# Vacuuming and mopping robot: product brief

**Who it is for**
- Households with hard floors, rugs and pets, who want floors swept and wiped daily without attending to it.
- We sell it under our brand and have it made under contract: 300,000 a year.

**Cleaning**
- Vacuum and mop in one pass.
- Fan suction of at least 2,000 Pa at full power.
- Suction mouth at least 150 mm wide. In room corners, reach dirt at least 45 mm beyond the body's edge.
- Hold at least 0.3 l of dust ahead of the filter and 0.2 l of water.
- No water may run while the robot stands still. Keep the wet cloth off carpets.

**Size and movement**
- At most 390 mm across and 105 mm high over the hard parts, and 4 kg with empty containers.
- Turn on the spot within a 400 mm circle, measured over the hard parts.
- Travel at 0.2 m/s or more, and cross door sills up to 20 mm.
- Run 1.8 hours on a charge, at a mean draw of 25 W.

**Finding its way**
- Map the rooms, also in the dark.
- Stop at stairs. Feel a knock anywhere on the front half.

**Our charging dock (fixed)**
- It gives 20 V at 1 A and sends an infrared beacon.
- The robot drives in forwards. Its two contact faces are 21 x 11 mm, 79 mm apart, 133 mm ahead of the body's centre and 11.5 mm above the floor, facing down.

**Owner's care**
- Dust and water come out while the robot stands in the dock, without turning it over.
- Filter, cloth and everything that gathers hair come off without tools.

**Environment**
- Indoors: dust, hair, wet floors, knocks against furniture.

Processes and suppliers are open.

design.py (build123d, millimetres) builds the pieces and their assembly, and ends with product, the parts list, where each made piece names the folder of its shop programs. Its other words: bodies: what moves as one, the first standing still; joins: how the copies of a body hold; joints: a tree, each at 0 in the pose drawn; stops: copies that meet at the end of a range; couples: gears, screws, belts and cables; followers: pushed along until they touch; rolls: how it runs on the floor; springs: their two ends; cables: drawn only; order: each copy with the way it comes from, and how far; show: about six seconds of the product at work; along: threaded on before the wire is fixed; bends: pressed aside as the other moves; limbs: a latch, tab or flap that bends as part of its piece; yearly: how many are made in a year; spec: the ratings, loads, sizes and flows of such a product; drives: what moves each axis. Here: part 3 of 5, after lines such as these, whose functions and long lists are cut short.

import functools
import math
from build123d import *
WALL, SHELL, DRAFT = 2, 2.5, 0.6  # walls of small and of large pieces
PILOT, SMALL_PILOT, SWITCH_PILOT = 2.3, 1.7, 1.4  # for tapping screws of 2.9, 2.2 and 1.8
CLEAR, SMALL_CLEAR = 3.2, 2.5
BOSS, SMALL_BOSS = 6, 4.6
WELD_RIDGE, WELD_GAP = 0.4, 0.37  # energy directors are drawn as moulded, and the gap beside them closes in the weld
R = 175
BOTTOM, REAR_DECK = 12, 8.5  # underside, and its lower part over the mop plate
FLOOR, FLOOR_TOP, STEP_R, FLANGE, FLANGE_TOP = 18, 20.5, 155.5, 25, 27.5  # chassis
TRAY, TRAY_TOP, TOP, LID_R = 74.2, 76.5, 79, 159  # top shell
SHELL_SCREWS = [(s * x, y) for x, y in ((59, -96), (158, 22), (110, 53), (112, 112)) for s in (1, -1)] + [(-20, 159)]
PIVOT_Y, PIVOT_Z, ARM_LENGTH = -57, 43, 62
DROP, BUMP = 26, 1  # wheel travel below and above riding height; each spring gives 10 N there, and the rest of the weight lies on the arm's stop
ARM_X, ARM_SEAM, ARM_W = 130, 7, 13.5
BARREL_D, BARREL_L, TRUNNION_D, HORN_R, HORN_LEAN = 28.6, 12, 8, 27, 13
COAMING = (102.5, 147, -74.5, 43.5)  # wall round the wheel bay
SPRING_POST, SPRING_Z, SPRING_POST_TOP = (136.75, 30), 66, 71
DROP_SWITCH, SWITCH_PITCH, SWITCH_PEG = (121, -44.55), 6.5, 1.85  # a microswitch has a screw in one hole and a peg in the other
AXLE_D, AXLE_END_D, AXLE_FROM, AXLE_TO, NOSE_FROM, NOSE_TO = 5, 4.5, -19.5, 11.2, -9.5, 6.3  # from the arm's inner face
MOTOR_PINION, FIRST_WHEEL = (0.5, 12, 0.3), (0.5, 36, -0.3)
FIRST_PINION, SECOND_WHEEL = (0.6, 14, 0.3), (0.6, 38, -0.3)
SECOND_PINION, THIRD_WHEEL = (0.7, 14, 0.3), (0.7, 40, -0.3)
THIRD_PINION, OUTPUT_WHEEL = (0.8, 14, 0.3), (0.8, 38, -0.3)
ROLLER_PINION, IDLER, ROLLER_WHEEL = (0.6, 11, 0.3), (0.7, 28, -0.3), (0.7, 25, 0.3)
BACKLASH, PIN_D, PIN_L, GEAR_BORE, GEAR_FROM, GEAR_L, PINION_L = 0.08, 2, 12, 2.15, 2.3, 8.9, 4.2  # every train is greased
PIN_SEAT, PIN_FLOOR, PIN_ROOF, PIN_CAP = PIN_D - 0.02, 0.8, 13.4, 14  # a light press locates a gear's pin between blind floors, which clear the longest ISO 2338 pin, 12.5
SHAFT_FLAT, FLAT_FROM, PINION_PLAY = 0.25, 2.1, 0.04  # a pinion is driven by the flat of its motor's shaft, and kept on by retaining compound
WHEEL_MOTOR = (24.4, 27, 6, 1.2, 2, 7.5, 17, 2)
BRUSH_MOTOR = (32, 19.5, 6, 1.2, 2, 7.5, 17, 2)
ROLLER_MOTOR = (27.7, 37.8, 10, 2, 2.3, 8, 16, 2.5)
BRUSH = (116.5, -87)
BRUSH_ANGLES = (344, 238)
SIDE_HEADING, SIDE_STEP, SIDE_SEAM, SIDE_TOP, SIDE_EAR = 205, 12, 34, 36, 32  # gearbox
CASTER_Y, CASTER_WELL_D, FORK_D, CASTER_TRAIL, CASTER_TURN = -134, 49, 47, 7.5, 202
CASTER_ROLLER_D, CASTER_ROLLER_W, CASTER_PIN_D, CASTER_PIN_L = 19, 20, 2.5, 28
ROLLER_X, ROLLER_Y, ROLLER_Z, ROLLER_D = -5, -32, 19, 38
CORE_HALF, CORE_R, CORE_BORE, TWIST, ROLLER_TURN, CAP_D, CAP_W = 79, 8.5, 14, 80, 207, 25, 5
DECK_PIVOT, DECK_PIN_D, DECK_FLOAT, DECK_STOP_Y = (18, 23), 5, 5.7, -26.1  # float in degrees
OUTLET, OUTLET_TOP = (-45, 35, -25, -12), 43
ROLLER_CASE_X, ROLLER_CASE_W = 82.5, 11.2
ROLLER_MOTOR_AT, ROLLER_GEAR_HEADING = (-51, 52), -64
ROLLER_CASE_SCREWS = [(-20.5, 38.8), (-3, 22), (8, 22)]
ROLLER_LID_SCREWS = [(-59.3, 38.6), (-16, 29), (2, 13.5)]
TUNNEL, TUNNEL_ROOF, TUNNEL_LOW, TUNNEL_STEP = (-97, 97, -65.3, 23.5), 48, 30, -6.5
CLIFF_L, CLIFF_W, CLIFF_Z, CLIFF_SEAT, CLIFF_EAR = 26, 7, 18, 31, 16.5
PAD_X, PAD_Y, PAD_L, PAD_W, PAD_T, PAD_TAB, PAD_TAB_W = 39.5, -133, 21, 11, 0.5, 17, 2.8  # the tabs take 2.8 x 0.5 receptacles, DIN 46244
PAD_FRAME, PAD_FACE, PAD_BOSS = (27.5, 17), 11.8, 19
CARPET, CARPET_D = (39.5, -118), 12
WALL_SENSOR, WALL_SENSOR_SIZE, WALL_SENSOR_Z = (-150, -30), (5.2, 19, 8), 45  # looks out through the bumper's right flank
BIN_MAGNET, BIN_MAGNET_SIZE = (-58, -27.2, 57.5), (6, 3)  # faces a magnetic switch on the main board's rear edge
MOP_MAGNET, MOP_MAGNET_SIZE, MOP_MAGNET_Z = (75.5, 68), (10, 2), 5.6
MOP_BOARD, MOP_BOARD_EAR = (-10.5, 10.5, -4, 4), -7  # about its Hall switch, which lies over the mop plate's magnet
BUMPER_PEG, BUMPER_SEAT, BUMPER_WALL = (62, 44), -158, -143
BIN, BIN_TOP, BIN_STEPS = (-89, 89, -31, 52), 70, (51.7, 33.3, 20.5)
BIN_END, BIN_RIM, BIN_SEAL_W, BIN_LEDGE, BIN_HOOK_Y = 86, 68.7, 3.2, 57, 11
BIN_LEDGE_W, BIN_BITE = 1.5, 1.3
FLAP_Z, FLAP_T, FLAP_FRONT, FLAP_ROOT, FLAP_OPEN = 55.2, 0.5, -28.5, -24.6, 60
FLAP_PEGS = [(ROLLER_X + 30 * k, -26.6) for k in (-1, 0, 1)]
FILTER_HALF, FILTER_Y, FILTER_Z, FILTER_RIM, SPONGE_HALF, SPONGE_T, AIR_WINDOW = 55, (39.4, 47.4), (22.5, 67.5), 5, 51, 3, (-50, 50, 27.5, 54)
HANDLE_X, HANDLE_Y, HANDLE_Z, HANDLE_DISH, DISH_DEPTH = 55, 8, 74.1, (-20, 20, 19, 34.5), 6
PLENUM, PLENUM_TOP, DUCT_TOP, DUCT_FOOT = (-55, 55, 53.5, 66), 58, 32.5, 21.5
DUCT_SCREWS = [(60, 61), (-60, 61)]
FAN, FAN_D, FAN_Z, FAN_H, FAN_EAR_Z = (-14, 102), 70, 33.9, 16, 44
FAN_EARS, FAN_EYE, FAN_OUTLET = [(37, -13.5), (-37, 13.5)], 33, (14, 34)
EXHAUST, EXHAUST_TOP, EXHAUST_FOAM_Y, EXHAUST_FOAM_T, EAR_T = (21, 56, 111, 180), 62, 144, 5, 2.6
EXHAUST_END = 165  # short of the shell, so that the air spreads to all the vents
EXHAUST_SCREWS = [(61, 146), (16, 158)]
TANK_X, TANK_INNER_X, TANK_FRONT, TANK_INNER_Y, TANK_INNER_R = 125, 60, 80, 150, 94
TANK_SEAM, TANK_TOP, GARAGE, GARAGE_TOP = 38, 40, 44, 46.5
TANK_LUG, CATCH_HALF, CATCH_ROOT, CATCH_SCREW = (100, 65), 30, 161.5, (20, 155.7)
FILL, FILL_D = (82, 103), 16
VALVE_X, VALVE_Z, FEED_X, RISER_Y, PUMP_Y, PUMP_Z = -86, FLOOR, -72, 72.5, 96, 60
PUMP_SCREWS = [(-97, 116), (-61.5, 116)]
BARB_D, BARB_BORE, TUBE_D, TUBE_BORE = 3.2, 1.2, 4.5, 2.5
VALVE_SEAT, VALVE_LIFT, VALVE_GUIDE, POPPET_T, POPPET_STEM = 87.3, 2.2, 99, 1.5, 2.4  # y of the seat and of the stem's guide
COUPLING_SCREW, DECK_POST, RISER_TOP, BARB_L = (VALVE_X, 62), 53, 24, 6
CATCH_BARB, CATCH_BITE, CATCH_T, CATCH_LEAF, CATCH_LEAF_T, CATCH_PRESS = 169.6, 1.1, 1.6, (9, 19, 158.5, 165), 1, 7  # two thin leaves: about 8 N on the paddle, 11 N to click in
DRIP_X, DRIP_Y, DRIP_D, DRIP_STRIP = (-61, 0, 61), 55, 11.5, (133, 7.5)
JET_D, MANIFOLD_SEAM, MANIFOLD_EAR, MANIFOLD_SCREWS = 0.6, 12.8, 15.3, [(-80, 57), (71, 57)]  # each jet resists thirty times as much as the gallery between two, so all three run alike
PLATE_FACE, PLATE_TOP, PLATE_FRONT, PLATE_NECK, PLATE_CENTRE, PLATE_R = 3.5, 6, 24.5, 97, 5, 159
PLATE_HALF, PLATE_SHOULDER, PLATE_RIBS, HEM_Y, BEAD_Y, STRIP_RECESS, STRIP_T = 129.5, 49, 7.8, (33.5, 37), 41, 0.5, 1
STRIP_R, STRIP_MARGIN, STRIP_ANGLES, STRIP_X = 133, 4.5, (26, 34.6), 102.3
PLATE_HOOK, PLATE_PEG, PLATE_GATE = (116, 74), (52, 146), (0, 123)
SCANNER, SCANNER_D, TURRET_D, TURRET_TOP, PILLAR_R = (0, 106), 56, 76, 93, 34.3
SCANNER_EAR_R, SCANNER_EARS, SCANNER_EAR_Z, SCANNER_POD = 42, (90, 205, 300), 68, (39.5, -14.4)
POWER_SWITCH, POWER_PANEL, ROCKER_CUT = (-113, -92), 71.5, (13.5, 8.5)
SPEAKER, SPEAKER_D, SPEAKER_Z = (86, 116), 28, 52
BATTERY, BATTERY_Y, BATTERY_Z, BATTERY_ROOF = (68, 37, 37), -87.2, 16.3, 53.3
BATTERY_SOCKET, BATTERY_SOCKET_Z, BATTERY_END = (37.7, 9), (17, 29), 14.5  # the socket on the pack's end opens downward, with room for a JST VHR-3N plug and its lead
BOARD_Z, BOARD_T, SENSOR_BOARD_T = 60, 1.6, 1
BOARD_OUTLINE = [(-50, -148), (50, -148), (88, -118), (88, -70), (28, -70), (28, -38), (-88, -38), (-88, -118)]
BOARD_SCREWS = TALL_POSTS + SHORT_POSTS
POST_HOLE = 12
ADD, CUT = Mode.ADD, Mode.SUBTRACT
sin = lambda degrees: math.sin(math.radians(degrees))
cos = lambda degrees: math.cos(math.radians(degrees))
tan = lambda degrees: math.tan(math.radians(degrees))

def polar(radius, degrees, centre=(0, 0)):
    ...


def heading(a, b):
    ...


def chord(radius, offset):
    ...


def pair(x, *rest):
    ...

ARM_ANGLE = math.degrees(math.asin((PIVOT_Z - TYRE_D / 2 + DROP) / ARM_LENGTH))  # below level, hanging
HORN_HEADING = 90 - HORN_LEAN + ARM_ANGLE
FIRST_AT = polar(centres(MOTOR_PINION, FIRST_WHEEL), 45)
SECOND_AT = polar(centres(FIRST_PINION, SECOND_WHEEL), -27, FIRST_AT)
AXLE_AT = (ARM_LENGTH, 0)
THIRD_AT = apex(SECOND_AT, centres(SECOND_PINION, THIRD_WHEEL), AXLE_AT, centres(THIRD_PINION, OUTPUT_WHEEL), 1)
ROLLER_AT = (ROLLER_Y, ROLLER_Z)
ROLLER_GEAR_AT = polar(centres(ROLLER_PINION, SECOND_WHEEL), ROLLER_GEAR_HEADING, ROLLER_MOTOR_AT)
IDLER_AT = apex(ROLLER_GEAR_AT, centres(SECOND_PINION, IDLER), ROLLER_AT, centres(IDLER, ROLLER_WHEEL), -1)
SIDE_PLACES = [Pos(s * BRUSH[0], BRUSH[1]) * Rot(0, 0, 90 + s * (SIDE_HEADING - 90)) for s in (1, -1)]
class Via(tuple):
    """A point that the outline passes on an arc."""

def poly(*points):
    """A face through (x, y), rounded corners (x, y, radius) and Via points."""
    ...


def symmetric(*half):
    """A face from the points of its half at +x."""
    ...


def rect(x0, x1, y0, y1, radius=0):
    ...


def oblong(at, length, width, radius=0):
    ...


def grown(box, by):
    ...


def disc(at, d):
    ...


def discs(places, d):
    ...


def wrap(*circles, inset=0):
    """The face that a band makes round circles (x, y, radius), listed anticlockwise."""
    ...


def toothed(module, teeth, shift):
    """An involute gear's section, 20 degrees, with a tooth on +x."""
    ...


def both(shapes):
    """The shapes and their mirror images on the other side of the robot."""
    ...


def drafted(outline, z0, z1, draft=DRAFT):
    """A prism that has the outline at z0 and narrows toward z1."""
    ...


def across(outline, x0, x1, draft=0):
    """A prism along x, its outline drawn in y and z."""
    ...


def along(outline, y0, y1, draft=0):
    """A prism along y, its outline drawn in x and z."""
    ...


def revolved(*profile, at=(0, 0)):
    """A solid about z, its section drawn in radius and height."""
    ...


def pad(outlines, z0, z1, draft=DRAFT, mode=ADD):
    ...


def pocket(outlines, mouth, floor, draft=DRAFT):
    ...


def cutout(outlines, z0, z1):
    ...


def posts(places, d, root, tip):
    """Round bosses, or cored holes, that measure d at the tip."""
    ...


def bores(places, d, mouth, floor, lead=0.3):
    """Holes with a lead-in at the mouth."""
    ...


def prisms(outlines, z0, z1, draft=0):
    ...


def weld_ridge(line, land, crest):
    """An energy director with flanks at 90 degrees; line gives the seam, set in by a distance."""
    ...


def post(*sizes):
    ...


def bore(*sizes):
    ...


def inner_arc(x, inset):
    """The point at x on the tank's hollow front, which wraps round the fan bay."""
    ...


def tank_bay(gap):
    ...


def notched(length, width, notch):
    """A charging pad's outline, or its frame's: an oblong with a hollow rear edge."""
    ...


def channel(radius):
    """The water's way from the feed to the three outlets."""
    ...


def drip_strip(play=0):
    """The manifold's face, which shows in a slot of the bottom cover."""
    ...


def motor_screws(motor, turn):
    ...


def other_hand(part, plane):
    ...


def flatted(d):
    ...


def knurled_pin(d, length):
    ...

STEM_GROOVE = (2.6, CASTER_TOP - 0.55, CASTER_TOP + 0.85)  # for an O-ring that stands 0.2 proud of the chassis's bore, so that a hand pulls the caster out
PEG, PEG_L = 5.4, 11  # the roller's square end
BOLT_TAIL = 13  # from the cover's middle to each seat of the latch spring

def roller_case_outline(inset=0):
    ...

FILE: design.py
def make_roller_gear_case():
    pins = [ROLLER_GEAR_AT, IDLER_AT]
    screws = [(ROLLER_MOTOR_AT[0] + y, ROLLER_MOTOR_AT[1] + z) for y, z in motor_screws(ROLLER_MOTOR, ROLLER_GEAR_HEADING + 90)]
    with BuildPart() as case:
        pad(roller_case_outline(), ROLLER_CASE_W, 0)
        pocket(roller_case_outline(1.8), ROLLER_CASE_W, WALL)
        add([*posts(ROLLER_LID_SCREWS, 4.4, 1, ROLLER_CASE_W - 2), *posts([IDLER_AT], 4.6, 1, 6.3), *posts([ROLLER_AT], 18.4, 1, 5.4)])
        add([*bores([ROLLER_AT], 15.1, 5.4, 1.4), *bores(ROLLER_LID_SCREWS, SMALL_PILOT, ROLLER_CASE_W - 2, WALL), *bores(pins[:1], PIN_SEAT, WALL, PIN_FLOOR, 0.15), *bores(pins[1:], PIN_SEAT, 6.3, PIN_FLOOR, 0.15),
             *prisms([disc(ROLLER_AT, 13.4), disc(ROLLER_MOTOR_AT, ROLLER_MOTOR[2] + 0.1), *discs(screws, 2.8), *discs(ROLLER_CASE_SCREWS, SMALL_CLEAR)], 0, WALL)], mode=CUT)
    return case.part


def make_roller_gear_lid():
    top, pins = ROLLER_CASE_W + WALL, [ROLLER_GEAR_AT, IDLER_AT]
    with BuildPart() as lid:
        pad(roller_case_outline(), ROLLER_CASE_W, top, 0)
        pad(discs(pins, 4.5), top - 1, PIN_CAP, 0)
        pad([outline & roller_case_outline(1.9) for outline in discs(ROLLER_LID_SCREWS, 7)], ROLLER_CASE_W + 1, ROLLER_CASE_W - 2, 0)
        pad(disc(DECK_PIVOT, DECK_PIN_D), top - 1, COAMING[0] - 0.5 - ROLLER_CASE_X, 0)
        add([*prisms(discs(ROLLER_LID_SCREWS, 4.5), top, top - 2), *prisms(discs(ROLLER_LID_SCREWS, SMALL_CLEAR), top, 0), drafted(disc(DECK_PIVOT, 2), ROLLER_CASE_W, top + 4),
             *bores(pins, PIN_SEAT, ROLLER_CASE_W, PIN_ROOF, 0.15), *bores([ROLLER_AT], 5.15, ROLLER_CASE_W, top)], mode=CUT)
    return lid.part


def make_idler_gear():
    with BuildPart() as gear:
        pad(toothed(*IDLER), 0.2, 4.3, 0)
        cutout(disc((0, 0), 13.5), 2.6, 5)
        pad(disc((0, 0), 6), 0, 4.6, 0)
        bore([(0, 0)], GEAR_BORE, 0, 5, 0.2)
    return gear.part


def make_roller_gear():
    with BuildPart() as gear:
        pad(toothed(*ROLLER_WHEEL), 6.6, 10.8, 0)
        cutout(disc((0, 0), 13), 9.3, 11)
        pad(disc((0, 0), 11.4), 5.4, 7, 0)
        pad(disc((0, 0), 10.04), 1.4, 6, 0)  # in the bearing
        pad(disc((0, 0), 5), 9, ROLLER_CASE_W + 1.8, 0)
        pocket(oblong((0, 0), PEG + 0.3, PEG + 0.3, 0.6), 1.4, 8.1)
        cutout(disc((0, 0), 2), 8, ROLLER_CASE_W + 2)
    return gear.part


# Bin and air path

def bin_plan(inset):
    return symmetric((BIN_END - inset, BIN[2] + inset, 13 - inset), (BIN_END - inset, BIN[3] - inset, 4.5 - inset))


def bin_shape(wall):
    high, middle, low = (z + wall for z in BIN_STEPS)
    first, second = TUNNEL_STEP + SHELL + 1 + wall, TUNNEL[3] + SHELL + wall  # the second step holds it against the duct's gasket
    steps = poly((-R, TOP), (-R, high), (first, high), (first + 1.5, middle), (second, middle), (second + 0.5, low), (R, low), (R, TOP))
    return drafted(bin_plan(wall), BIN_RIM, FLOOR) & across(steps, -R, R)


def make_bin():
    x, y, u, v, rear = FILTER_HALF + 0.7, FILTER_Y[0], SPONGE_HALF + 0.5, FILTER_Y[0] - 0.4 - SPONGE_T, BIN[3] - 1.5
    guide = poly((u - 4, v), (u - 4, v - 1.2), (u + 1.2, v - 1.2), (u + 1.2, y - 1.2), (x + 1.2, y - 1.2), (x + 1.2, rear), (x, rear), (x, y), (u, y), (u, v))  # one slot for the sponge, one for the filter
    ledge = rect(BIN_END - 1.3, BIN_END + BIN_LEDGE_W + 1.1, BIN_HOOK_Y - 5.8, BIN_HOOK_Y + 5.8) - rect(BIN_END + BIN_LEDGE_W, R, BIN_HOOK_Y - 4.2, BIN_HOOK_Y + 4.2)  # catches and locates a hook of the lid
    (magnet_x, magnet_y, magnet_z), (magnet_d, magnet_t) = BIN_MAGNET, BIN_MAGNET_SIZE
    with BuildPart() as box:
        add(bin_shape(0))
        pad(both(ledge), BIN_RIM, BIN_LEDGE)
        add([bin_shape(WALL), across(poly((BIN[3] - 2.4, FLOOR_TOP), (BIN[3], FLOOR_TOP), (BIN[3], FLOOR_TOP + 2.8)), -R, R)], mode=CUT)  # the bevel leads past the duct's gasket
        pad(both(guide), FILTER_Z[1] - 1, BIN_STEPS[2] + 1, -0.5)
        cutout(rect(-FILTER_HALF - 0.3, FILTER_HALF + 0.3, *FILTER_Y), FILTER_Z[0], BIN_TOP)  # the filter's seat has no draft, so that its gasket is squeezed evenly
        pad(rect(OUTLET[0] - 0.6, OUTLET[1] + 0.6, BIN[2] + 1, OUTLET[3] + 0.6), BIN_STEPS[0] + 1, FLAP_Z, 0)  # the flap's seat
        pad(discs(FLAP_PEGS, 1.8), FLAP_Z - 1, FLAP_Z + 2, 0)
        pad(rect(magnet_x - magnet_d / 2 - 1.7, magnet_x + magnet_d / 2 + 1.7, BIN[2] + 1, magnet_y + magnet_t / 2 + 1.7), BIN_STEPS[0] + 1, magnet_z + magnet_d / 2 + 1)
        pocket(oblong((magnet_x, magnet_y), magnet_d + 0.25, magnet_t + 0.2), magnet_z + magnet_d / 2 + 1, magnet_z - magnet_d / 2)
        pocket(rect(*grown(OUTLET, -1), 2.2), BIN_STEPS[0] - 1, BIN_TOP)
        add(along(rect(*AIR_WINDOW, 3), FILTER_Y[1], R), mode=CUT)
    return box.part


def make_bin_flap():
    """The air lifts it, and it springs shut over the inlet when the fan stops."""
    with BuildPart() as flap:
        pad(rect(OUTLET[0] - 0.3, OUTLET[1] + 0.3, FLAP_FRONT, OUTLET[3] + 0.3, 1), 0, FLAP_T, 0)
        cutout(discs(FLAP_PEGS, 1.8), 0, FLAP_T)
    return flap.part


def make_bin_lid():
    top, x = BIN_TOP + WALL, BIN_END + BIN_LEDGE_W - 0.05
    hook = poly((x + 0.15, top), (x, BIN_LEDGE - 0.05), (x - BIN_BITE, BIN_LEDGE - 0.05), (x - BIN_BITE, BIN_LEDGE - 0.6), (x + 0.2, BIN_LEDGE - 3.4), (x + 1.25, BIN_LEDGE - 3.4), (x + 1.45, top))
    with BuildPart() as lid:
        pad([bin_plan(0), *both(rect(BIN_END - 3, x + 1.8, BIN_HOOK_Y - 7, BIN_HOOK_Y + 7, 1))], BIN_TOP, top, 0)
        pad(bin_plan(BIN_SEAL_W + 0.1) - bin_plan(BIN_SEAL_W + 1.3), BIN_TOP + 1, BIN_TOP - 2, 0)
        pad([oblong((0, BIN_HOOK_Y + y), 2 * BIN_END - 7.4, 1.4) for y in (-14, 3)], BIN_TOP - 7, BIN_TOP + 1, -DRAFT)  # keep it flat on its seal
        pad(rect(*grown(HANDLE_DISH, 1.6), 4.6), BIN_TOP + 1, top - DISH_DEPTH - 1.6)
        pocket(rect(*HANDLE_DISH, 3), top, top - DISH_DEPTH)  # lets a fingertip under the bail
        cutout(both(rect(x - BIN_BITE - 0.2, x + 0.6, BIN_HOOK_Y - 4.6, BIN_HOOK_Y + 4.6)), BIN_TOP, top)
        add(both(along(hook, -R, R) & drafted(oblong((x, BIN_HOOK_Y), 8, 8), top, BIN_LEDGE - 4)))
        pad(both([oblong((HANDLE_X + side * 4, HANDLE_Y), 3.4, 5.4, 1) for side in (1, -1)]), top - 1, HANDLE_Z + 2.2)
        add(both(across(disc((HANDLE_Y, HANDLE_Z), PIN_SEAT), HANDLE_X - 6, HANDLE_X + 6)), mode=CUT)
    return lid.part


def make_bin_seal():
    with BuildPart() as seal:
        pad(bin_plan(0) - bin_plan(BIN_SEAL_W), BIN_TOP - 2, BIN_TOP, 0)
    return seal.part


def make_bin_handle():
    """Drawn about its pivot."""
    r, reach = HANDLE_Z - BIN_TOP - WALL - 0.02, 31
    bail = symmetric((HANDLE_X - 2, 7 - reach, 6), (HANDLE_X - 2, -1), (HANDLE_X + 2, -1), (HANDLE_X + 2, -reach, 10))
    eye = poly((-4, -r), (0, -r), Via(polar(r, -45)), (r, 0), (r, 2), (-2, 2), (-4, 0.8))  # its square heel stops it upright
    with BuildPart() as handle:
        pad(bail, -r, 0.8, 0)
        add(both(across(eye, HANDLE_X - 2, HANDLE_X + 2)))
        add(across(disc((0, 0), PIN_D + 0.25), -R, R), mode=CUT)
    return handle.part


def make_handle_pin():
    return knurled_pin(PIN_D, PIN_L)


def make_sponge():
    with BuildPart() as sponge:
        pad(rect(-SPONGE_HALF, SPONGE_HALF, FILTER_Z[0], BIN_TOP, 2), 0, SPONGE_T, 0)
    return sponge.part


def filter_frame():
    box = (-FILTER_HALF, FILTER_HALF, *FILTER_Z)
    return rect(*box, 1) - rect(*grown(box, -FILTER_RIM))


def make_filter_gasket():
    with BuildPart() as gasket:
        pad(filter_frame(), -3.5, 0, 0)
    return gasket.part


def duct_plan(inset):
    """The plenum behind the bin, and the tongue that leads under the blower."""
    x0, _, _, y1 = PLENUM
    return rect(*grown(PLENUM, -inset), max(2.5 - inset, 0)), wrap((x0 + 21, y1 + 2, 12), (FAN[0] + 18, y1 + 2, 12), (*FAN, 24), inset=inset)


def duct_shape(wall):
    return [drafted(outline, DUCT_FOOT, top - wall) for outline, top in zip(duct_plan(wall), (PLENUM_TOP, DUCT_TOP))]


def make_inlet_duct():
    with BuildPart() as duct:
        add(duct_shape(0) + posts(DUCT_SCREWS, BOSS + 4.6, DUCT_FOOT, FLANGE_TOP + WALL))
        add(duct_shape(WALL) + posts(DUCT_SCREWS, BOSS + 0.3, DUCT_FOOT, FLANGE_TOP), mode=CUT)
        cutout([disc(FAN, FAN_EYE), *discs(DUCT_SCREWS, CLEAR)], FLANGE_TOP, DUCT_TOP)
        add(along(rect(*AIR_WINDOW, 3), PLENUM[2] - 1, PLENUM[2] + WALL + 1), mode=CUT)
    return duct.part


def make_duct_seal():
    with BuildPart() as seal:
        pad(duct_plan(-0.7), 0, 1.5, 0)
        cutout(duct_plan(WALL + 0.7), 0, 1.5)
    return seal.part


def make_duct_gasket():
    with BuildPart() as gasket:
        pad(rect(*grown(AIR_WINDOW, 3.5), 6.5) - rect(*AIR_WINDOW, 3), 0, 3, 0)
    return gasket.part


def make_fan_ring():
    with BuildPart() as ring:
        pad(disc((0, 0), FAN_EYE + 12) - disc((0, 0), FAN_EYE), 0, 2, 0)
    return ring.part


def make_exhaust_duct():
    x0, x1, y0, y1 = EXHAUST
    hood = lambda wall: drafted(rect(x0 + wall, x1 - wall, y0 + wall, y1, 2.5 - wall), FLOOR_TOP, EXHAUST_TOP - wall)
    with BuildPart() as duct:
        add(hood(0) & drafted(disc((0, 0), 2 * EXHAUST_END), FLOOR, TOP))
        pad([wrap((x, y, 5.2), (x + math.copysign(1.2, x0 + 9 - x), y, 5.2)) for x, y in EXHAUST_SCREWS], GARAGE_TOP, DECK_POST + EAR_T)
        add([hood(WALL), drafted(tank_bay(1.3 + SHELL), FLOOR + 1, GARAGE_TOP), *posts(EXHAUST_SCREWS, BOSS + 0.3, GARAGE_TOP, DECK_POST), *prisms(discs(EXHAUST_SCREWS, CLEAR), DECK_POST, EXHAUST_TOP),
             drafted(rect(x0 - 1, x0 + 4, FAN[1] + FAN_OUTLET[0] - 0.6, FAN[1] + FAN_OUTLET[1] + 0.6), FLOOR_TOP, FAN_Z + FAN_H + 0.3)], mode=CUT)
    return duct.part


def make_exhaust_foam():
    with BuildPart() as foam:
        pad(rect(EXHAUST[0] + WALL, EXHAUST[1] - WALL, GARAGE_TOP, EXHAUST_TOP - WALL + 0.3), 0, EXHAUST_FOAM_T, 0)
    return foam.part


# Water tank and mop plate

def tank_plan(inset, lugs):
    x, side, r, notch, front = TANK_INNER_X + inset, TANK_X - inset, R - 0.5 - inset, CATCH_HALF + inset, TANK_FRONT + inset
    ahead = [(TANK_LUG[0], front), (*TANK_LUG, 3), (side, TANK_LUG[1], 3)] if lugs else [(side, front)]
    return symmetric(Via(inner_arc(0, inset)), inner_arc(x, inset), (x, front, 4.5 - inset), *ahead, (side, chord(r, side)), Via(polar(r, 60)), (notch, chord(r, notch)), (notch, CATCH_ROOT - inset))


def tank_shape(wall, lugs):
    rim = revolved((0, BOTTOM + wall), (R - 10 - wall / 5, BOTTOM + wall), (R + 2.5, BOTTOM + 5.3 + wall * 1.1), (R + 2.5, TOP), (0, TOP))
    return drafted(tank_plan(wall, lugs), TANK_SEAM, BOTTOM) & rim


def valve_bore(mouth):
    axis = (VALVE_X, VALVE_Z)
    return along(disc(axis, 7), mouth, TANK_FRONT + 6.5) + along(disc(axis, POPPET_STEM + 0.3), TANK_FRONT, VALVE_GUIDE + WALL + 0.5)


def make_tank():
    x, y = PLATE_HOOK
    with BuildPart() as tank:
        add(tank_shape(0, True))
        pad(both(rect(TANK_INNER_X + 8, TANK_INNER_X + 14, TANK_FRONT - 0.73, TANK_FRONT + 1)), TANK_SEAM, FLANGE)  # stops
        add([tank_shape(WALL, False), *both(drafted(rect(TANK_LUG[0] + WALL, TANK_X - WALL, TANK_LUG[1] + WALL, TANK_FRONT, 1), TANK_SEAM, BOTTOM + WALL))], mode=CUT)
        cutout(disc((0, 0), 3 * R), TANK_SEAM - WELD_GAP, TOP)
        add(weld_ridge(lambda by: tank_plan(WALL / 2 + by, False), TANK_SEAM - WELD_GAP, TANK_SEAM - WELD_GAP + WELD_RIDGE))
        pad(rect(VALVE_X - 4, VALVE_X + 4, VALVE_GUIDE, VALVE_GUIDE + WALL), VALVE_Z + 4, BOTTOM + 1, -DRAFT)  # guides the valve's poppet and seats its spring
        add([*posts(pair(*PLATE_PEG), 8.4, BOTTOM + 1, FLOOR + WALL), drafted(rect(VALVE_X - 5.5, VALVE_X + 5.5, TANK_FRONT + 1, TANK_FRONT + 6), BOTTOM + 1, VALVE_Z + 5.5)])
        add([*bores(pair(*PLATE_PEG), 4.2, BOTTOM, FLOOR), *both(drafted(rect(x - 4, x, y - 4.3, y + 4.3), BOTTOM, FLOOR, 0)), valve_bore(TANK_FRONT - 1)], mode=CUT)
    return tank.part


def make_tank_lid():
    rails = [rect(TANK_INNER_X + 4, TANK_INNER_X + 5.4, TANK_FRONT + 5, TANK_INNER_Y), rect(TANK_X - 7.4, TANK_X - 6, TANK_LUG[1] + 4, TANK_FRONT + 35)]
    with BuildPart() as lid:
        pad(tank_plan(0, True), TANK_SEAM, TANK_TOP, 0)
        pad(tank_plan(WALL + 0.1, False) - tank_plan(WALL + 1.3, False), TANK_SEAM + 1, TANK_SEAM - 1.5, 0)  # locates it for the weld
        add([*both(prisms(rails, GARAGE - 0.3, TANK_TOP - 1, -DRAFT)), *posts(pair(*CATCH_SCREW), SMALL_BOSS, TANK_SEAM + 1, TANK_SEAM - 5), *posts([FILL], FILL_D + 3.4, TANK_SEAM + 1, TANK_SEAM - 2.5)])
        add(bores(pair(*CATCH_SCREW), SMALL_PILOT, TANK_TOP, TANK_SEAM - 3.7) + [drafted(disc(FILL, FILL_D), TANK_TOP, TANK_SEAM - 3)], mode=CUT)
    return lid.part


def make_fill_plug():
    r = FILL_D / 2
    with BuildPart() as plug:
        pad(wrap((0, 0, 12), (16, 8, 8)), 0, 2.2, 0)
        add(revolved((r - 1.8, 0), (r + 0.3, 0), (r + 0.2, -4.5), (r + 0.5, -4.9), (r - 0.7, -6.3), (r - 1.7, -6.3)))  # its bead springs out under the collar
        cutout(disc((0, 0), 0.8), 0, 3)  # vent
    return plug.part


def make_tank_valve():  # the valve's soft seat, whose bore seals on the coupling's spigot
    seat = VALVE_SEAT - TANK_FRONT - 0.3
    with BuildPart() as valve:
        add(revolved((2.4, -0.9), (4.6, -0.9), (4.6, -0.1), (3.7, -0.1), (3.6, 5.7), (3.9, 6), (3.2, seat), (1.8, seat), (1.8, 1)))  # flange and bead keep it in the wall
    return valve.part


POPPET_Y = VALVE_SEAT + VALVE_LIFT  # the spigot holds it here; its spring shuts it while the spigot is still in the seat's bore
POPPET_SPARE = 0.6


def make_valve_poppet():
    shoulder, end, r = VALVE_GUIDE - POPPET_Y - POPPET_SPARE, VALVE_GUIDE - VALVE_SEAT + WALL + 0.5, POPPET_STEM / 2
    with BuildPart() as poppet:
        add(revolved((0, 0), (3.2, 0), (3.2, POPPET_T), (1.7, POPPET_T), (1.62, shoulder), (r, shoulder), (r - 0.06, end - 0.4), (r - 0.4, end), (0, end)))
    return poppet.part


def make_tank_catch():
    top, r, half, (_, _, root, head) = TANK_TOP + CATCH_T, R - 1.5, CATCH_HALF - 1.5, CATCH_LEAF
    barb = poly((CATCH_BARB - 4.2, top - 1), (CATCH_BARB - 4.2, top), (CATCH_BARB - 3.3, GARAGE - 0.4), (CATCH_BARB - 0.7, GARAGE + CATCH_BITE), (CATCH_BARB - 0.05, GARAGE + CATCH_BITE), (CATCH_BARB, top - 1))
    paddle = revolved((r - 2.1, top), (r, top), (r - 0.3, BOTTOM + 5), (r - 1.8, BOTTOM + 5))
    with BuildPart() as catch:
        pad(both(rect(*CATCH_LEAF)), top - CATCH_LEAF_T, top, 0)
        pad([rect(-half, half, CATCH_SCREW[1] - 4, root, 2), rect(-half, half, head, R, 2) & disc((0, 0), 2 * r - 1)], TANK_TOP, top, 0)
        add(paddle & drafted(rect(-half, half, 0, R), top, BOTTOM))
        add(across(barb, -R, R) & drafted(rect(-8.5, 8.5, 0, R), TANK_TOP, GARAGE_TOP))
        pocket(rect(-7, 7, CATCH_BARB - 2.8, CATCH_BARB - 1.3), TANK_TOP, GARAGE - 1.2)
        cutout(discs(pair(*CATCH_SCREW), SMALL_CLEAR), TANK_TOP, top)
    return catch.part


def riser(root):
    """A pipe with a nipple for a tube, on the z axis."""
    top = RISER_TOP + BARB_L
    return revolved((0, root), (3, root), (2.85, RISER_TOP), (BARB_D / 2 + 0.05, RISER_TOP), (BARB_D / 2 - 0.02, top - 0.9), (TUBE_BORE / 2 - 0.1, top), (0, top))


def spigot_bore(end):
    """The spigot's bore and the slot across its tip, which lets the water in under the poppet."""
    slot = POPPET_Y - RISER_Y - VALVE_LIFT - 0.8
    return along(disc((0, VALVE_Z), BARB_BORE + 0.2), -0.4, slot + 1) + along(oblong((0, VALVE_Z), BARB_BORE + 0.3, 5), slot, end)


def make_coupling():
    """Drawn about its riser."""
    shoulder, tip, ear = TANK_FRONT - 1 - RISER_Y, POPPET_Y - RISER_Y, COUPLING_SCREW[1] - RISER_Y
    spigot = revolved((0, 0), (2.9, 0), (2.9, shoulder), (2, shoulder), (2, tip - 1.2), (1.65, tip), (0, tip))
    with BuildPart() as coupling:
        add([riser(VALVE_Z), drafted(disc((0, 0), 6), VALVE_Z, VALVE_Z - 3), Pos(0, 0, VALVE_Z) * Rot(-90, 0, 0) * spigot])
        pad(wrap((0, ear, 3.4), (0, -1, 2.6)), VALVE_Z, VALVE_Z - WALL, 0)
        add([spigot_bore(tip + 1), drafted(disc((0, 0), BARB_BORE), RISER_TOP + BARB_L, VALVE_Z - 1, 0), drafted(disc((0, ear), CLEAR), VALVE_Z - 3, VALVE_Z, 0)], mode=CUT)
    return coupling.part


def manifold_ears(play=0):
    return [wrap((*screw, 3 + play), (x, DRIP_Y + 0.3, 2.7 + play)) for screw, x in zip(MANIFOLD_SCREWS, (FEED_X, DRIP_X[-1]))]


def make_manifold():  # screwed to the chassis, so that the bottom cover comes off without opening a water joint
    floor = MANIFOLD_SEAM + WELD_GAP
    with BuildPart() as manifold:
        pad(channel(3.5), floor, floor + 3, 0)
        pad(manifold_ears(), floor, MANIFOLD_EAR, 0)
        add([Pos(FEED_X, RISER_Y) * riser(floor + 2), weld_ridge(lambda by: channel(2.6 - by), floor, floor - WELD_RIDGE)])
        cutout(channel(1.5), floor, floor + 1.5)
        cutout(discs(MANIFOLD_SCREWS, SMALL_CLEAR), floor, MANIFOLD_EAR)
        add([drafted(disc((FEED_X, RISER_Y), 2.8), floor, RISER_TOP - 1.5), drafted(disc((FEED_X, RISER_Y), BARB_BORE), floor, RISER_TOP + BARB_L, 0)], mode=CUT)
    return manifold.part


def make_jet_plate():
    """The manifold's floor: a trough with three jets."""
    under, floor = MANIFOLD_SEAM - 1.5, REAR_DECK + 1.5
    with BuildPart() as plate:
        pad(channel(4.8), under, MANIFOLD_SEAM + 1.2, 0)  # its rim locates it for the weld
        cutout([channel(3.6), *manifold_ears(0.3)], MANIFOLD_SEAM, FLOOR)
        pad(drip_strip(), under, REAR_DECK, 1)
        pocket(wrap((DRIP_X[0], DRIP_Y, 1.9), (DRIP_X[-1], DRIP_Y, 1.9)), MANIFOLD_SEAM, floor, 1)
        add([revolved((0, REAR_DECK), (1, REAR_DECK), (JET_D / 2, REAR_DECK + 0.6), (JET_D / 2, floor), (0, floor), at=(x, DRIP_Y)) for x in DRIP_X], mode=CUT)
    return plate.part


def plate_plan(inset):
    side, neck, centre = PLATE_HALF - inset, PLATE_NECK - inset, (0, PLATE_CENTRE)
    corner = (PLATE_HALF - 12, PLATE_CENTRE + chord(PLATE_R - 12, PLATE_HALF - 12))
    turn = heading(centre, corner)
    return symmetric((neck, PLATE_FRONT + inset, 5 - inset), (neck, PLATE_SHOULDER + inset, 2 + inset), (side, PLATE_SHOULDER + inset, 30 - inset), (side, corner[1]),
                     Via(polar(12 - inset, turn / 2, corner)), polar(12 - inset, turn, corner), Via((0, PLATE_CENTRE + PLATE_R - inset)))


def strip_band(margin=0):
    """The band round the plate's curved edge in which the hook strips lie."""
    return plate_plan(STRIP_MARGIN + margin) - (rect(-STRIP_X - margin, STRIP_X + margin, 0, R) & disc((0, PLATE_CENTRE), 2 * (STRIP_R + margin)))


def make_mop_plate():
    x, y = PLATE_HOOK
    edge, catch = PLATE_TOP - 0.8, BOTTOM + WALL - 0.05
    hook = poly((x - 1.3, PLATE_TOP - 1), (x - 0.2, PLATE_TOP - 1), (x - 0.1, catch), (x + 0.5, catch + 0.6), (x + 0.5, catch + 0.9), (x - 0.4, catch + 2.8), (x - 1.05, catch + 2.8))  # its ramp lets go at about 8 N
    lattice = [Pos(38 * k, PLATE_GATE[1] - 24) * Rot(0, 0, lean) * rect(-0.6, 0.6, -42, 42) for k in range(-2, 3) for lean in (30, -30)]
    drips = [(at, DRIP_Y) for at in DRIP_X]
    with BuildPart() as plate:
        add(Solid.make_loft([(Pos(0, 0, z) * plate_plan(inset)).outer_wire() for z, inset in ((PLATE_FACE, 3), (edge, 0))], ruled=True))
        pad(plate_plan(0), edge, PLATE_RIBS, 0)
        cutout(plate_plan(1.6), PLATE_TOP, PLATE_RIBS)
        pad([*lattice, *discs(drips, DRIP_D + 3), rect(1 - PLATE_NECK, PLATE_NECK - 1, HEM_Y[0] - 1.8, HEM_Y[1] + 1.8)], PLATE_TOP - 0.5, PLATE_RIBS, 0)
        add(posts(pair(*PLATE_PEG), 7, PLATE_TOP - 1, BOTTOM) + posts(pair(*PLATE_PEG), 3.95, BOTTOM - 1, FLOOR - 1) + posts(pair(x - 10, y), 4, PLATE_TOP - 1, BOTTOM))
        cutout(both(rect(x - 0.5, x + 1.2, y - 4.6, y + 4.6)), 0, PLATE_TOP)
        add(both(along(hook, -R, R) & drafted(oblong((x, y), 8, 8), PLATE_TOP - 1, FLOOR)))
        pad(disc(MOP_MAGNET, MOP_MAGNET_SIZE[0] + 3), PLATE_TOP - 0.5, PLATE_RIBS, 0)
        cutout(disc(MOP_MAGNET, MOP_MAGNET_SIZE[0] + 0.15), MOP_MAGNET_Z, PLATE_RIBS)
        # the cloth has a sewn pocket that slips over the plate's front tongue, and its seam lies in this groove
        hem = poly((HEM_Y[0], 0), (HEM_Y[0], PLATE_FACE + 0.4), Via((sum(HEM_Y) / 2, PLATE_FACE + 2)), (HEM_Y[1], PLATE_FACE + 0.4), (HEM_Y[1], 0))
        dimple = revolved((2, PLATE_FACE), Via((4, PLATE_FACE + 0.4)), (6.5, PLATE_FACE), at=PLATE_GATE)
        add([across(hem, -PLATE_NECK - 1, PLATE_NECK + 1), dimple, *prisms(discs(drips, DRIP_D), 0, BOTTOM), *prisms(strip_band().faces(), 0, PLATE_FACE + STRIP_RECESS),
             *prisms([rect(-PLATE_NECK, PLATE_NECK, BEAD_Y - 0.5, BEAD_Y + 0.5), disc((0, BEAD_Y), 7) & rect(-9, 9, BEAD_Y - 1, R)], 0, PLATE_FACE + STRIP_RECESS),
             *posts(pair(*PLATE_PEG), 3.2, 0, BOTTOM - 2)], mode=CUT)
    return plate.part


def strip_outline(start, end):
    centre = (0, PLATE_CENTRE)
    band = (strip_band(0.2) & poly(centre, polar(300, 90 - start, centre), polar(300, 90 - end, centre))).face()
    sharp = [v for v in band.vertices() if abs((pair_of := [e.tangent_at(v.center()) for e in band.edges() if v in e.vertices()])[0].dot(pair_of[1])) < 0.6]
    return band.fillet_2d(1.5, sharp)


def hook_strip(start, end):
    with BuildPart() as strip:
        pad(strip_outline(start, end), 0, STRIP_T, 0)
    return strip.part


def make_middle_strip():
    return hook_strip(-STRIP_ANGLES[0], STRIP_ANGLES[0])


def make_left_strip():
    return hook_strip(STRIP_ANGLES[1], 90)


def make_right_strip():
    return other_hand(hook_strip(STRIP_ANGLES[1], 90), Plane.YZ)


# Sensors, contacts and boards

CLIFF_TOP, CLIFF_EYE, CLIFF_WEB, LENS_T = CLIFF_SEAT + 1, 4, 1.4, 1


def cliff_notches():
    return discs([(0, CLIFF_W / 2), (0, -CLIFF_W / 2)], 2.6)


def make_cliff_holder():  # its black web runs down between the two panes, and keeps the emitter's light from the receiver
    half, foot = CLIFF_L / 2 - 0.25, CLIFF_Z + LENS_T
    with BuildPart() as holder:
        pad(oblong((0, 0), 2 * half, CLIFF_W - 0.35, 1.2), CLIFF_TOP, foot)
        pad(rect(half - 1.5, CLIFF_EAR + 3.2, -3, 3, 1), CLIFF_SEAT, CLIFF_TOP, 0)
        pocket(both(rect(1.8, half - 1.1, -2.25, 2.25, 0.5)), CLIFF_TOP, foot)
        pad(oblong((0, 0), 2 * CLIFF_WEB, CLIFF_W - 0.9), foot + 0.5, CLIFF_Z, 0)
        pocket(cliff_notches(), CLIFF_Z, CLIFF_TOP)
        cutout(disc((CLIFF_EAR, 0), SMALL_CLEAR), CLIFF_SEAT, CLIFF_TOP)
    return holder.part


def make_cliff_lens():
    with BuildPart() as lens:
        pad(rect(CLIFF_WEB + 0.05, CLIFF_L / 2 - 0.4, 0.38 - CLIFF_W / 2, CLIFF_W / 2 - 0.38, 1.1), CLIFF_Z, CLIFF_Z + LENS_T, 0)
    return lens.part


CLIFF_BOARD = (-CLIFF_L / 2, CLIFF_EAR + 3.5, -4.1, 4.1)


def make_cliff_board():
    with BuildPart() as board:
        pad(rect(*CLIFF_BOARD) - disc((CLIFF_EAR, 0), SMALL_CLEAR), 0, SENSOR_BOARD_T, 0)
    return board.part


def make_mop_board():
    with BuildPart() as board:
        pad(rect(*MOP_BOARD) - disc((MOP_BOARD_EAR, 0), SMALL_CLEAR), 0, SENSOR_BOARD_T, 0)
    return board.part


PAD_ROOT = PAD_L / 2 + 0.3  # where a tab's bend begins


def pad_outline():
    return notched(PAD_L, PAD_W, 2.2)


def make_charging_pad():
    t, x = PAD_T, PAD_ROOT
    tab = poly((x - 2, 0), (x + 2 * t, 0, 2 * t), (x + 2 * t, PAD_TAB), (x + t, PAD_TAB), (x + t, t, t), (x - 2, t))
    with BuildPart() as contact:
        pad(pad_outline(), 0, t, 0)
        add(both(along(tab, -PAD_TAB_W / 2, PAD_TAB_W / 2)))
    return contact.part


PAD_Z = PAD_FACE - PAD_T / 2


def make_pad_holder():
    with BuildPart() as holder:
        pad(Pos(0, 0.5) * notched(*PAD_FRAME, 2.8), FLOOR, PAD_FACE)
        pocket(oblong((0, -0.8), PAD_FRAME[0] - 2.6, PAD_FRAME[1] - 5.4, 1), FLOOR, PAD_FACE + 2.2)
        post([(0, 0)], SMALL_BOSS, PAD_FACE + 1, PAD_BOSS)
        bore([(0, 0)], SMALL_PILOT, PAD_BOSS, PAD_FACE + 1.5)
        add(Pos(0, 0, PAD_Z) * make_charging_pad(), mode=CUT)
    return holder.part


BOARD_HOLES = [(at, SMALL_CLEAR) for at in BOARD_SCREWS] + [(at, POST_HOLE) for at in SHELL_SCREWS[:2]]


def make_main_board():
    with BuildPart() as board:
        pad(poly(*BOARD_OUTLINE) - [disc(*hole) for hole in BOARD_HOLES], 0, BOARD_T, 0)
    return board.part


def make_battery_pad():
    with BuildPart() as foam:
        pad(oblong((0, 0), BATTERY[0] - 8, BATTERY[1] - 7, 3), 0, 2.5, 0)
    return foam.part


# Springs as (wire, outside diameter, active coils, free length, fitted length)

def horn_at():
    return polar(HORN_R, HORN_HEADING - ARM_ANGLE, (PIVOT_Y, PIVOT_Z))


WHEEL_SPRING = (0.9, 7, 46, 52, math.dist(horn_at(), (SPRING_POST[1], SPRING_Z)) - 4.4)
BUMPER_SPRING = (0.4, 6, 6, 20, BUMPER_WALL - BUMPER_SEAT - 0.08)
LATCH_SPRING = (0.55, 6.5, 11, 30, 2 * BOLT_TAIL)
VALVE_SPRING = (0.3, 4.4, 6, 14, VALVE_GUIDE - POPPET_Y - POPPET_T - 0.08)


def coil(wire, outer, coils, free, fitted):
    with BuildPart() as spring:
        pad(disc((0, 0), outer) - disc((0, 0), outer - 2 * wire), 0, fitted, 0)
    return spring.part


def make_wheel_spring():
    return coil(*WHEEL_SPRING)


def make_bumper_spring():
    return coil(*BUMPER_SPRING)


def make_latch_spring():
    return coil(*LATCH_SPRING)


def make_valve_spring():
    return coil(*VALVE_SPRING)


# Bought parts

def screw(d, length, head, height, point):
    """A pan head screw with a cross recess; a tapping screw has a point."""
    tip = [(0.1 * d, -length), (d / 2, point - length)] if point else [(d / 2, -length)]
    with BuildPart() as part:
        add(revolved((0, -length), *tip, (d / 2, 0), (head / 2, 0), (head / 2, 0.55 * height), (head / 3, height), (0, height)))
        cutout([oblong((0, 0), head / 2, head / 9), oblong((0, 0), head / 9, head / 2)], 0.45 * height, height)
    return part.part


def make_screw_18x10():
    return screw(1.8, 10, 3.4, 1.49, 1.44)


def make_screw_22x65():
    return screw(2.2, 6.5, 4.2, 1.83, 1.76)


def make_screw_22x95():
    return screw(2.2, 9.5, 4.2, 1.83, 1.76)


def make_screw_29x95():
    return screw(2.9, 9.5, 5.5, 2.41, 2.32)


def make_screw_29x13():
    return screw(2.9, 13, 5.5, 2.41, 2.32)


def make_screw_29x22():
    return screw(2.9, 22, 5.5, 2.41, 2.32)


def make_screw_m2x4():
    return screw(2, 4, 4, 1.6, 0)


def make_screw_m25x5():
    return screw(2.5, 5, 5, 2.1, 0)


def sleeve(inside, outside, length, edge=0):
    with BuildPart() as part:
        pad(disc((0, 0), outside) - disc((0, 0), inside) if inside else disc((0, 0), outside), 0, length, 0)
        if edge:
            chamfer(part.edges().filter_by(GeomType.CIRCLE).group_by(SortBy.RADIUS)[-1], edge)
    return part.part


def make_gear_pin():
    return sleeve(0, PIN_D, PIN_L, 0.2)


def make_axle_bush():
    return sleeve(AXLE_D, 9, 5, 0.3)


def make_spindle_bush():
    return sleeve(6, 10, 6, 0.3)


def make_washer():
    return sleeve(3.2, 7, 0.5)


def make_bin_magnet():
    return sleeve(0, *BIN_MAGNET_SIZE)


def make_mop_magnet():
    return sleeve(0, *MOP_MAGNET_SIZE)


def make_idle_bearing_inner():
    return sleeve(4, 5.6, 4)


def make_idle_bearing_outer():
    return sleeve(5.7, 9, 4, 0.3)


def make_drive_bearing_inner():
    return sleeve(10, 11.8, 4)


def make_drive_bearing_outer():
    return sleeve(11.9, 15, 4, 0.2)

def make_stem_ring():
    """An O-ring, drawn about its middle as it sits in the groove."""
    r = STEM_GROOVE[0] / 2
    with BuildPart() as ring:
        add(revolved((r, -0.25), Via((r + 1, 0)), (r, 0.25)))
    return ring.part


def motor_can(motor):
    """Its face lies on z = 0 and its shaft points up."""
    d, length, boss, boss_h, shaft, _, _, thread = motor
    with BuildPart() as can:
        add(revolved((0, boss_h), (boss / 2, boss_h), (boss / 2, 0), (d / 2, 0, 0.8), (d / 2, 4 - length), (d / 2 - 0.5, 4 - length), (d / 2 - 0.5, -length), (boss / 2, -length), (boss / 2, -length - 1), (0, -length - 1)))
        pad([oblong((0, side * d / 3), 2.6, 0.4) for side in (1, -1)], -length, -length - 3, 0)  # terminals
        cutout(discs(motor_screws(motor, 0), thread), 0, -4)
        cutout(disc((0, 0), shaft + 0.06), boss_h, -3)
    return can.part


def motor_shaft(motor):
    with BuildPart() as shaft:
        pad(disc((0, 0), motor[4]), -2.9, FLAT_FROM, 0)
        pad(flatted(motor[4]), FLAT_FROM, motor[5], 0)
    return shaft.part


ENCODER_Z, ENCODER_SOCKET = -WHEEL_MOTOR[1] - 1, 17


def make_wheel_motor():
    with BuildPart() as motor:
        add(motor_can(WHEEL_MOTOR))
        pad([disc((0, 0), WHEEL_MOTOR[0] - 0.4), rect(0, ENCODER_SOCKET, -7, 7, 1)], ENCODER_Z, ENCODER_Z - 1, 0)  # Hall board
        pad(rect(WHEEL_MOTOR[0] / 2 + 0.3, ENCODER_SOCKET, -6, 6), ENCODER_Z, ENCODER_Z + 4, 0)  # its socket
        cutout(disc((0, 0), WHEEL_MOTOR[4] + 0.06), 0, ENCODER_Z - 1)
    return motor.part


def make_wheel_rotor():
    with BuildPart() as rotor:
        add(motor_shaft(WHEEL_MOTOR))
        pad(disc((0, 0), WHEEL_MOTOR[4]), 0, ENCODER_Z - 2, 0)
        pad(disc((0, 0), 12), ENCODER_Z - 1.7, ENCODER_Z - 4.2, 0)  # magnet disc, eight poles
    return rotor.part


def make_brush_motor():
    return motor_can(BRUSH_MOTOR)


def make_brush_rotor():
    return motor_shaft(BRUSH_MOTOR)


def make_roller_motor():
    return motor_can(ROLLER_MOTOR)


def make_roller_rotor():
    return motor_shaft(ROLLER_MOTOR)


FAN_MOTOR_D, FAN_MOTOR_H = 36, 6


def make_blower():
    top, mouth = FAN_Z + FAN_H, EXHAUST[0] + 3 - FAN[0]
    volute = lambda wall: [disc((0, 0), FAN_D - 2 * wall), rect(0, mouth + wall, FAN_OUTLET[0] + wall, FAN_OUTLET[1] - wall)]
    with BuildPart() as blower:
        pad(volute(0), FAN_Z, top, 0)
        pad([wrap((x, y, 3.6), (0.8 * x, 0.8 * y, 5)) for x, y in FAN_EARS], FAN_EAR_Z, FAN_EAR_Z + WALL, 0)
        pad(disc((0, 0), FAN_MOTOR_D), top, top + FAN_MOTOR_H, 0)
        cutout(volute(1.5), FAN_Z + 1.5, top - 1.5)
        cutout(disc((0, 0), FAN_EYE), FAN_Z, FAN_Z + 2)
        cutout([disc((0, 0), 3.04), *discs(FAN_EARS, CLEAR)], FAN_EAR_Z, top + 4)
    return blower.part


def make_impeller():
    top = FAN_Z + FAN_H
    blade = poly(polar(13, 0), Via(polar(21, 26)), polar(28, 44), polar(28, 46), Via(polar(21, 28.5)), polar(13, 4))
    with BuildPart() as impeller:
        add(revolved((0, top + 3.9), (1.5, top + 3.9), (1.5, top - 2.2), (28.2, top - 2.2), (28.2, top - 3.4), (11, top - 3.4), (3, FAN_Z + 6), (0, FAN_Z + 6)))
        with PolarLocations(0, 9):
            pad(blade, FAN_Z + 2.4, top - 3, 0)
    return impeller.part


SCANNER_BASE_D, SCANNER_BASE_Z, SCANNER_MOTOR_Z, SCANNER_SOCKET = 68, (62.6, 71), 49, (17, 66)


def make_scanner_base():
    (low, high), ears = SCANNER_BASE_Z, [polar(SCANNER_EAR_R, a) for a in SCANNER_EARS]
    with BuildPart() as base:
        pad(wrap((0, 0, SCANNER_BASE_D / 2), (*SCANNER_POD, 13)), low, high, 0)
        pad([wrap((x, y, 3.6), (0.7 * x, 0.7 * y, 5)) for x, y in ears], SCANNER_EAR_Z - WALL, SCANNER_EAR_Z, 0)
        pad(disc(SCANNER_POD, 24.4), SCANNER_MOTOR_Z, low, 0)  # its motor
        pad(oblong((SCANNER_POD[0] + SCANNER_SOCKET[0] - 3, SCANNER_POD[1]), 6, 10), SCANNER_SOCKET[1] - 2.4, SCANNER_SOCKET[1] + 2.4, 0)  # its socket
        pad(disc((0, 0), SCANNER_D - 6), high, TRAY - 0.5, 0)
        cutout([disc((0, 0), 25.1), *discs(ears, CLEAR)], low + 2, TRAY)
    return base.part


def make_scanner_head():
    top = TURRET_TOP - 3.5
    with BuildPart() as head:
        add(revolved((0, SCANNER_BASE_Z[0] + 2.1), (12.5, SCANNER_BASE_Z[0] + 2.1), (12.5, TRAY), (SCANNER_D / 2, TRAY), (SCANNER_D / 2, top, 2), (0, top)))
        add([along(disc((x, TOP + 5.3), 7), -SCANNER_D, 6 - SCANNER_D / 2) for x in (-7, 7)], mode=CUT)  # laser and receiver
    return head.part


PUMP_X, PUMP_HEAD, PUMP_L = (VALVE_X + FEED_X) / 2, 16, 44


def make_pump():
    ports = [(x, PUMP_Z) for x in (VALVE_X, FEED_X)]
    with BuildPart() as pump:
        add([along(oblong((PUMP_X, PUMP_Z), 24, 17, 4), PUMP_Y, PUMP_Y + PUMP_HEAD), along(disc((PUMP_X, PUMP_Z), 15.5), PUMP_Y, PUMP_Y + PUMP_L), *[along(disc(at, BARB_D), PUMP_Y - BARB_L, PUMP_Y) for at in ports]])
        pad(wrap((*PUMP_SCREWS[0], 4.5), (*PUMP_SCREWS[1], 4.5)), DECK_POST, DECK_POST + EAR_T, 0)
        cutout(discs(PUMP_SCREWS, CLEAR), DECK_POST, DECK_POST + EAR_T)
        add([*[along(disc(at, BARB_BORE), PUMP_Y - BARB_L, PUMP_Y + 5) for at in ports], along(oblong((PUMP_X, PUMP_Z), 18, 9, 4), PUMP_Y + 4, PUMP_Y + 7)], mode=CUT)
    return pump.part


def make_tube():
    with BuildPart() as tube:
        with BuildLine(Plane.YZ) as path:
            FilletPolyline((RISER_Y, RISER_TOP + 0.2), (RISER_Y, PUMP_Z), (PUMP_Y - 0.2, PUMP_Z), radius=14)
        with BuildSketch(Plane((0, RISER_Y, RISER_TOP + 0.2))):
            Circle(TUBE_D / 2)
            Circle(TUBE_BORE / 2, mode=CUT)
        sweep(path=path.line)
    return tube.part


def make_filter():
    (y0, y1), (z0, z1), pleats, half = FILTER_Y, FILTER_Z, 26, FILTER_HALF - FILTER_RIM + 0.5
    folds = [(half * (k / pleats - 1), y0 + 0.5 if k % 2 else y1 - 1.7) for k in range(2 * pleats + 1)]
    with BuildPart() as pleated:
        add(along(filter_frame(), y0, y1))
        pad(poly(*folds, *[(x, y + 1.2) for x, y in folds[::-1]]), z0 + 1, z1 - 1, 0)
    return pleated.part


def make_battery():
    length, width, height = BATTERY
    with BuildPart() as pack:  # four 18650 cells, two by two, in a sleeve
        add(across(rect(-width / 2, width / 2, 0, height, width / 4), -length / 2, length / 2))
        pad(oblong(BATTERY_SOCKET, 7.6, 12), *BATTERY_SOCKET_Z, 0)
    return pack.part


CARPET_Z, CARPET_L = 15.5, 9.5


def make_carpet_sensor():
    with BuildPart() as sensor:
        add(revolved((0, 0.6), (4.8, 0.6), (4.8, 0), (CARPET_D / 2 - 0.3, 0), (CARPET_D / 2, 0.3), (CARPET_D / 2, CARPET_L), (0, CARPET_L)))
        pad(discs(pair(2.5, 0), 0.8), CARPET_L, CARPET_L + 4, 0)
    return sensor.part


def make_wall_sensor():
    depth, length, height = WALL_SENSOR_SIZE
    with BuildPart() as sensor:
        pad(oblong((0, 0), depth, length, 0.4), 0, height, 0)
        add([across(disc((y, height / 2), 5), -depth, 0.5 - depth / 2) for y in (-4.5, 4.5)], mode=CUT)  # emitter and receiver
    return sensor.part


def make_speaker():
    r = SPEAKER_D / 2
    with BuildPart() as speaker:
        add(revolved((0, -0.3), (4.9, -1), (r - 2.5, 0.5), (r - 2, 1.1), (r, 1.1), (r, 0), (r - 2.3, 0), (r - 2.6, -2), (6.75, -2), (6.75, -3.9), (0, -3.9)))
    return speaker.part


LEVER_AT, LEVER_L, LEVER_LIFT, LEVER_TRAVEL, SWITCH_T = (-5.4, 5.3), 10.8, 12.5, 10.5, 5.8


def make_microswitch():
    with BuildPart() as case:
        pad(rect(-6.4, 6.4, -1.5, 5, 0.4), 0, SWITCH_T, 0)
        pad([rect(x - 0.25, x + 0.25, -5, -1.5) for x in (-5.08, 0, 5.08)], SWITCH_T / 2 - 0.6, SWITCH_T / 2 + 0.6, 0)
        cutout(discs(pair(SWITCH_PITCH / 2, 0), 2), 0, SWITCH_T)
        cutout(disc(LEVER_AT, 1.3), SWITCH_T / 2 - 1.7, SWITCH_T / 2 + 1.7)
    return case.part


def make_switch_lever():
    """Drawn about its hinge, lying along x."""
    with BuildPart() as lever:
        pad([disc((0, 0), 1.2), rect(0, LEVER_L, -0.15, 0.15)], SWITCH_T / 2 - 1.6, SWITCH_T / 2 + 1.6, 0)
    return lever.part


ROCKER_PIVOT, ROCKER_TILT = 0.75, 11


def make_rocker_housing():
    length, width = ROCKER_CUT
    wedge = poly((length / 2 - 0.2, -0.8), (length / 2 + 0.55, -2.4), (length / 2 - 0.2, -6.8))
    with BuildPart() as housing:
        pad(oblong((0, 0), 15, 10.5, 1), 0, 1.5, 0)
        pad(oblong((0, 0), length - 0.3, width - 0.3), 0, -10.5, 0)
        add(both(along(wedge, -1.9, 1.9)))
        pad([oblong((x, 0), 0.8, 2.8) for x in (0, 5)], -10.5, -16.5, 0)
        cutout(oblong((0, 0), length - 2.3, width - 1.7), -4, 2)
        add(along(disc((0, ROCKER_PIVOT), 1.3), 0.4 - width / 2, width / 2 - 0.4), mode=CUT)
    return housing.part


def make_rocker():
    r, half = ROCKER_CUT[0] / 2 - 1.3, ROCKER_CUT[1] / 2
    with BuildPart() as rocker:
        add(along(disc((0, 0), 2 * r) & symmetric((0, 1), (r, 1 + r * tan(ROCKER_TILT)), (r, -2)), 1 - half, half - 1))
        add(along(disc((0, 0), 1.2), 0.45 - half, half - 0.45))
    return rocker.part


# Where the copies lie. Of a pair, the first is on the left.

LIFT, FLIP, SIDES = Pos(0, 0, DROP), Rot(180, 0, 0), (1, -1)
ARMS = {s: LIFT * Plane((s * ARM_X, PIVOT_Y, PIVOT_Z), x_dir=(0, cos(ARM_ANGLE), -sin(ARM_ANGLE)), z_dir=(s, 0, 0)).location for s in SIDES}
SIDE_BOXES = {s: LIFT * place for s, place in zip(SIDES, SIDE_PLACES)}
ROLLER_BOX = LIFT * Plane.YZ.offset(ROLLER_CASE_X).location
ROLLER_AXIS = LIFT * Plane((ROLLER_X, *ROLLER_AT), x_dir=(0, 1, 0), z_dir=(1, 0, 0)).location
ROLLER = ROLLER_AXIS * Rot(0, 0, ROLLER_TURN)
BRUSHES = [LIFT * Pos(s * BRUSH[0], BRUSH[1]) * Rot(0, 0, angle) for s, angle in zip(SIDES, BRUSH_ANGLES)]
CASTER = LIFT * Pos(0, CASTER_Y) * Rot(0, 0, CASTER_TURN)
CASTER_AXLE = CASTER * Pos(0, CASTER_TRAIL, CASTER_ROLLER_D / 2) * Rot(0, 90, 0)
TOWARD_FRONT, TOWARD_REAR, TOWARD_LEFT = Rot(90, 0, 0), Rot(-90, 0, 0), Rot(0, 90, 0)  # for what is drawn along z
DROP_PRESS = 9.3  # how far a hanging arm presses its switch's lever, degrees


def at(x, y, z):
    return LIFT * Pos(x, y, z)


def on_arm(s, centre, height, turn=0):
    return ARMS[s] * Pos(centre[0], s * centre[1], height) * Rot(0, 0, s * turn)


def on_box(box, centre, height, turn=0):
    return box * Pos(*centre, height) * Rot(0, 0, turn)


def from_above(places, z):
    return [at(*place, z) for place in places]


def from_below(places, z):
    return [at(*place, z) * FLIP for place in places]


def phases(first, *meshes):
    """How each gear of a train is turned to mesh with the one before; a mesh is (its teeth, their centre, the next gear's teeth, their centre)."""
    turns = [first]
    for (_, teeth, _), here, (_, next_teeth, _), there in meshes:
        line = heading(here, there)
        turns.append(line + 180 - 180 / next_teeth + (line - turns[-1]) * teeth / next_teeth)
    return turns


ARM_TRAIN = [(OUTPUT_WHEEL, AXLE_AT, THIRD_PINION, THIRD_AT), (THIRD_WHEEL, THIRD_AT, SECOND_PINION, SECOND_AT), (SECOND_WHEEL, SECOND_AT, FIRST_PINION, FIRST_AT), (FIRST_WHEEL, FIRST_AT, MOTOR_PINION, (0, 0))]
SIDE_TRAIN = [(FIRST_WHEEL, (k * SIDE_STEP, 0), MOTOR_PINION, ((k + 1) * SIDE_STEP, 0)) for k in range(3)]
ROLLER_TRAIN = [(ROLLER_WHEEL, ROLLER_AT, IDLER, IDLER_AT), (IDLER, IDLER_AT, SECOND_PINION, ROLLER_GEAR_AT), (SECOND_WHEEL, ROLLER_GEAR_AT, ROLLER_PINION, ROLLER_MOTOR_AT)]
ARM_TURNS, ROLLER_TURNS = phases(0, *ARM_TRAIN), phases(ROLLER_TURN, *ROLLER_TRAIN)
SIDE_TURNS = {s: phases(angle - 90 - s * (SIDE_HEADING - 90), *SIDE_TRAIN) for s, angle in zip(SIDES, BRUSH_ANGLES)}


def switch_places(centre, z):
    """A pair of microswitches with their levers to the front and the tips outward."""
    return [at(*centre, z + SWITCH_T) * FLIP, at(-centre[0], centre[1], z) * Rot(0, 0, 180)]
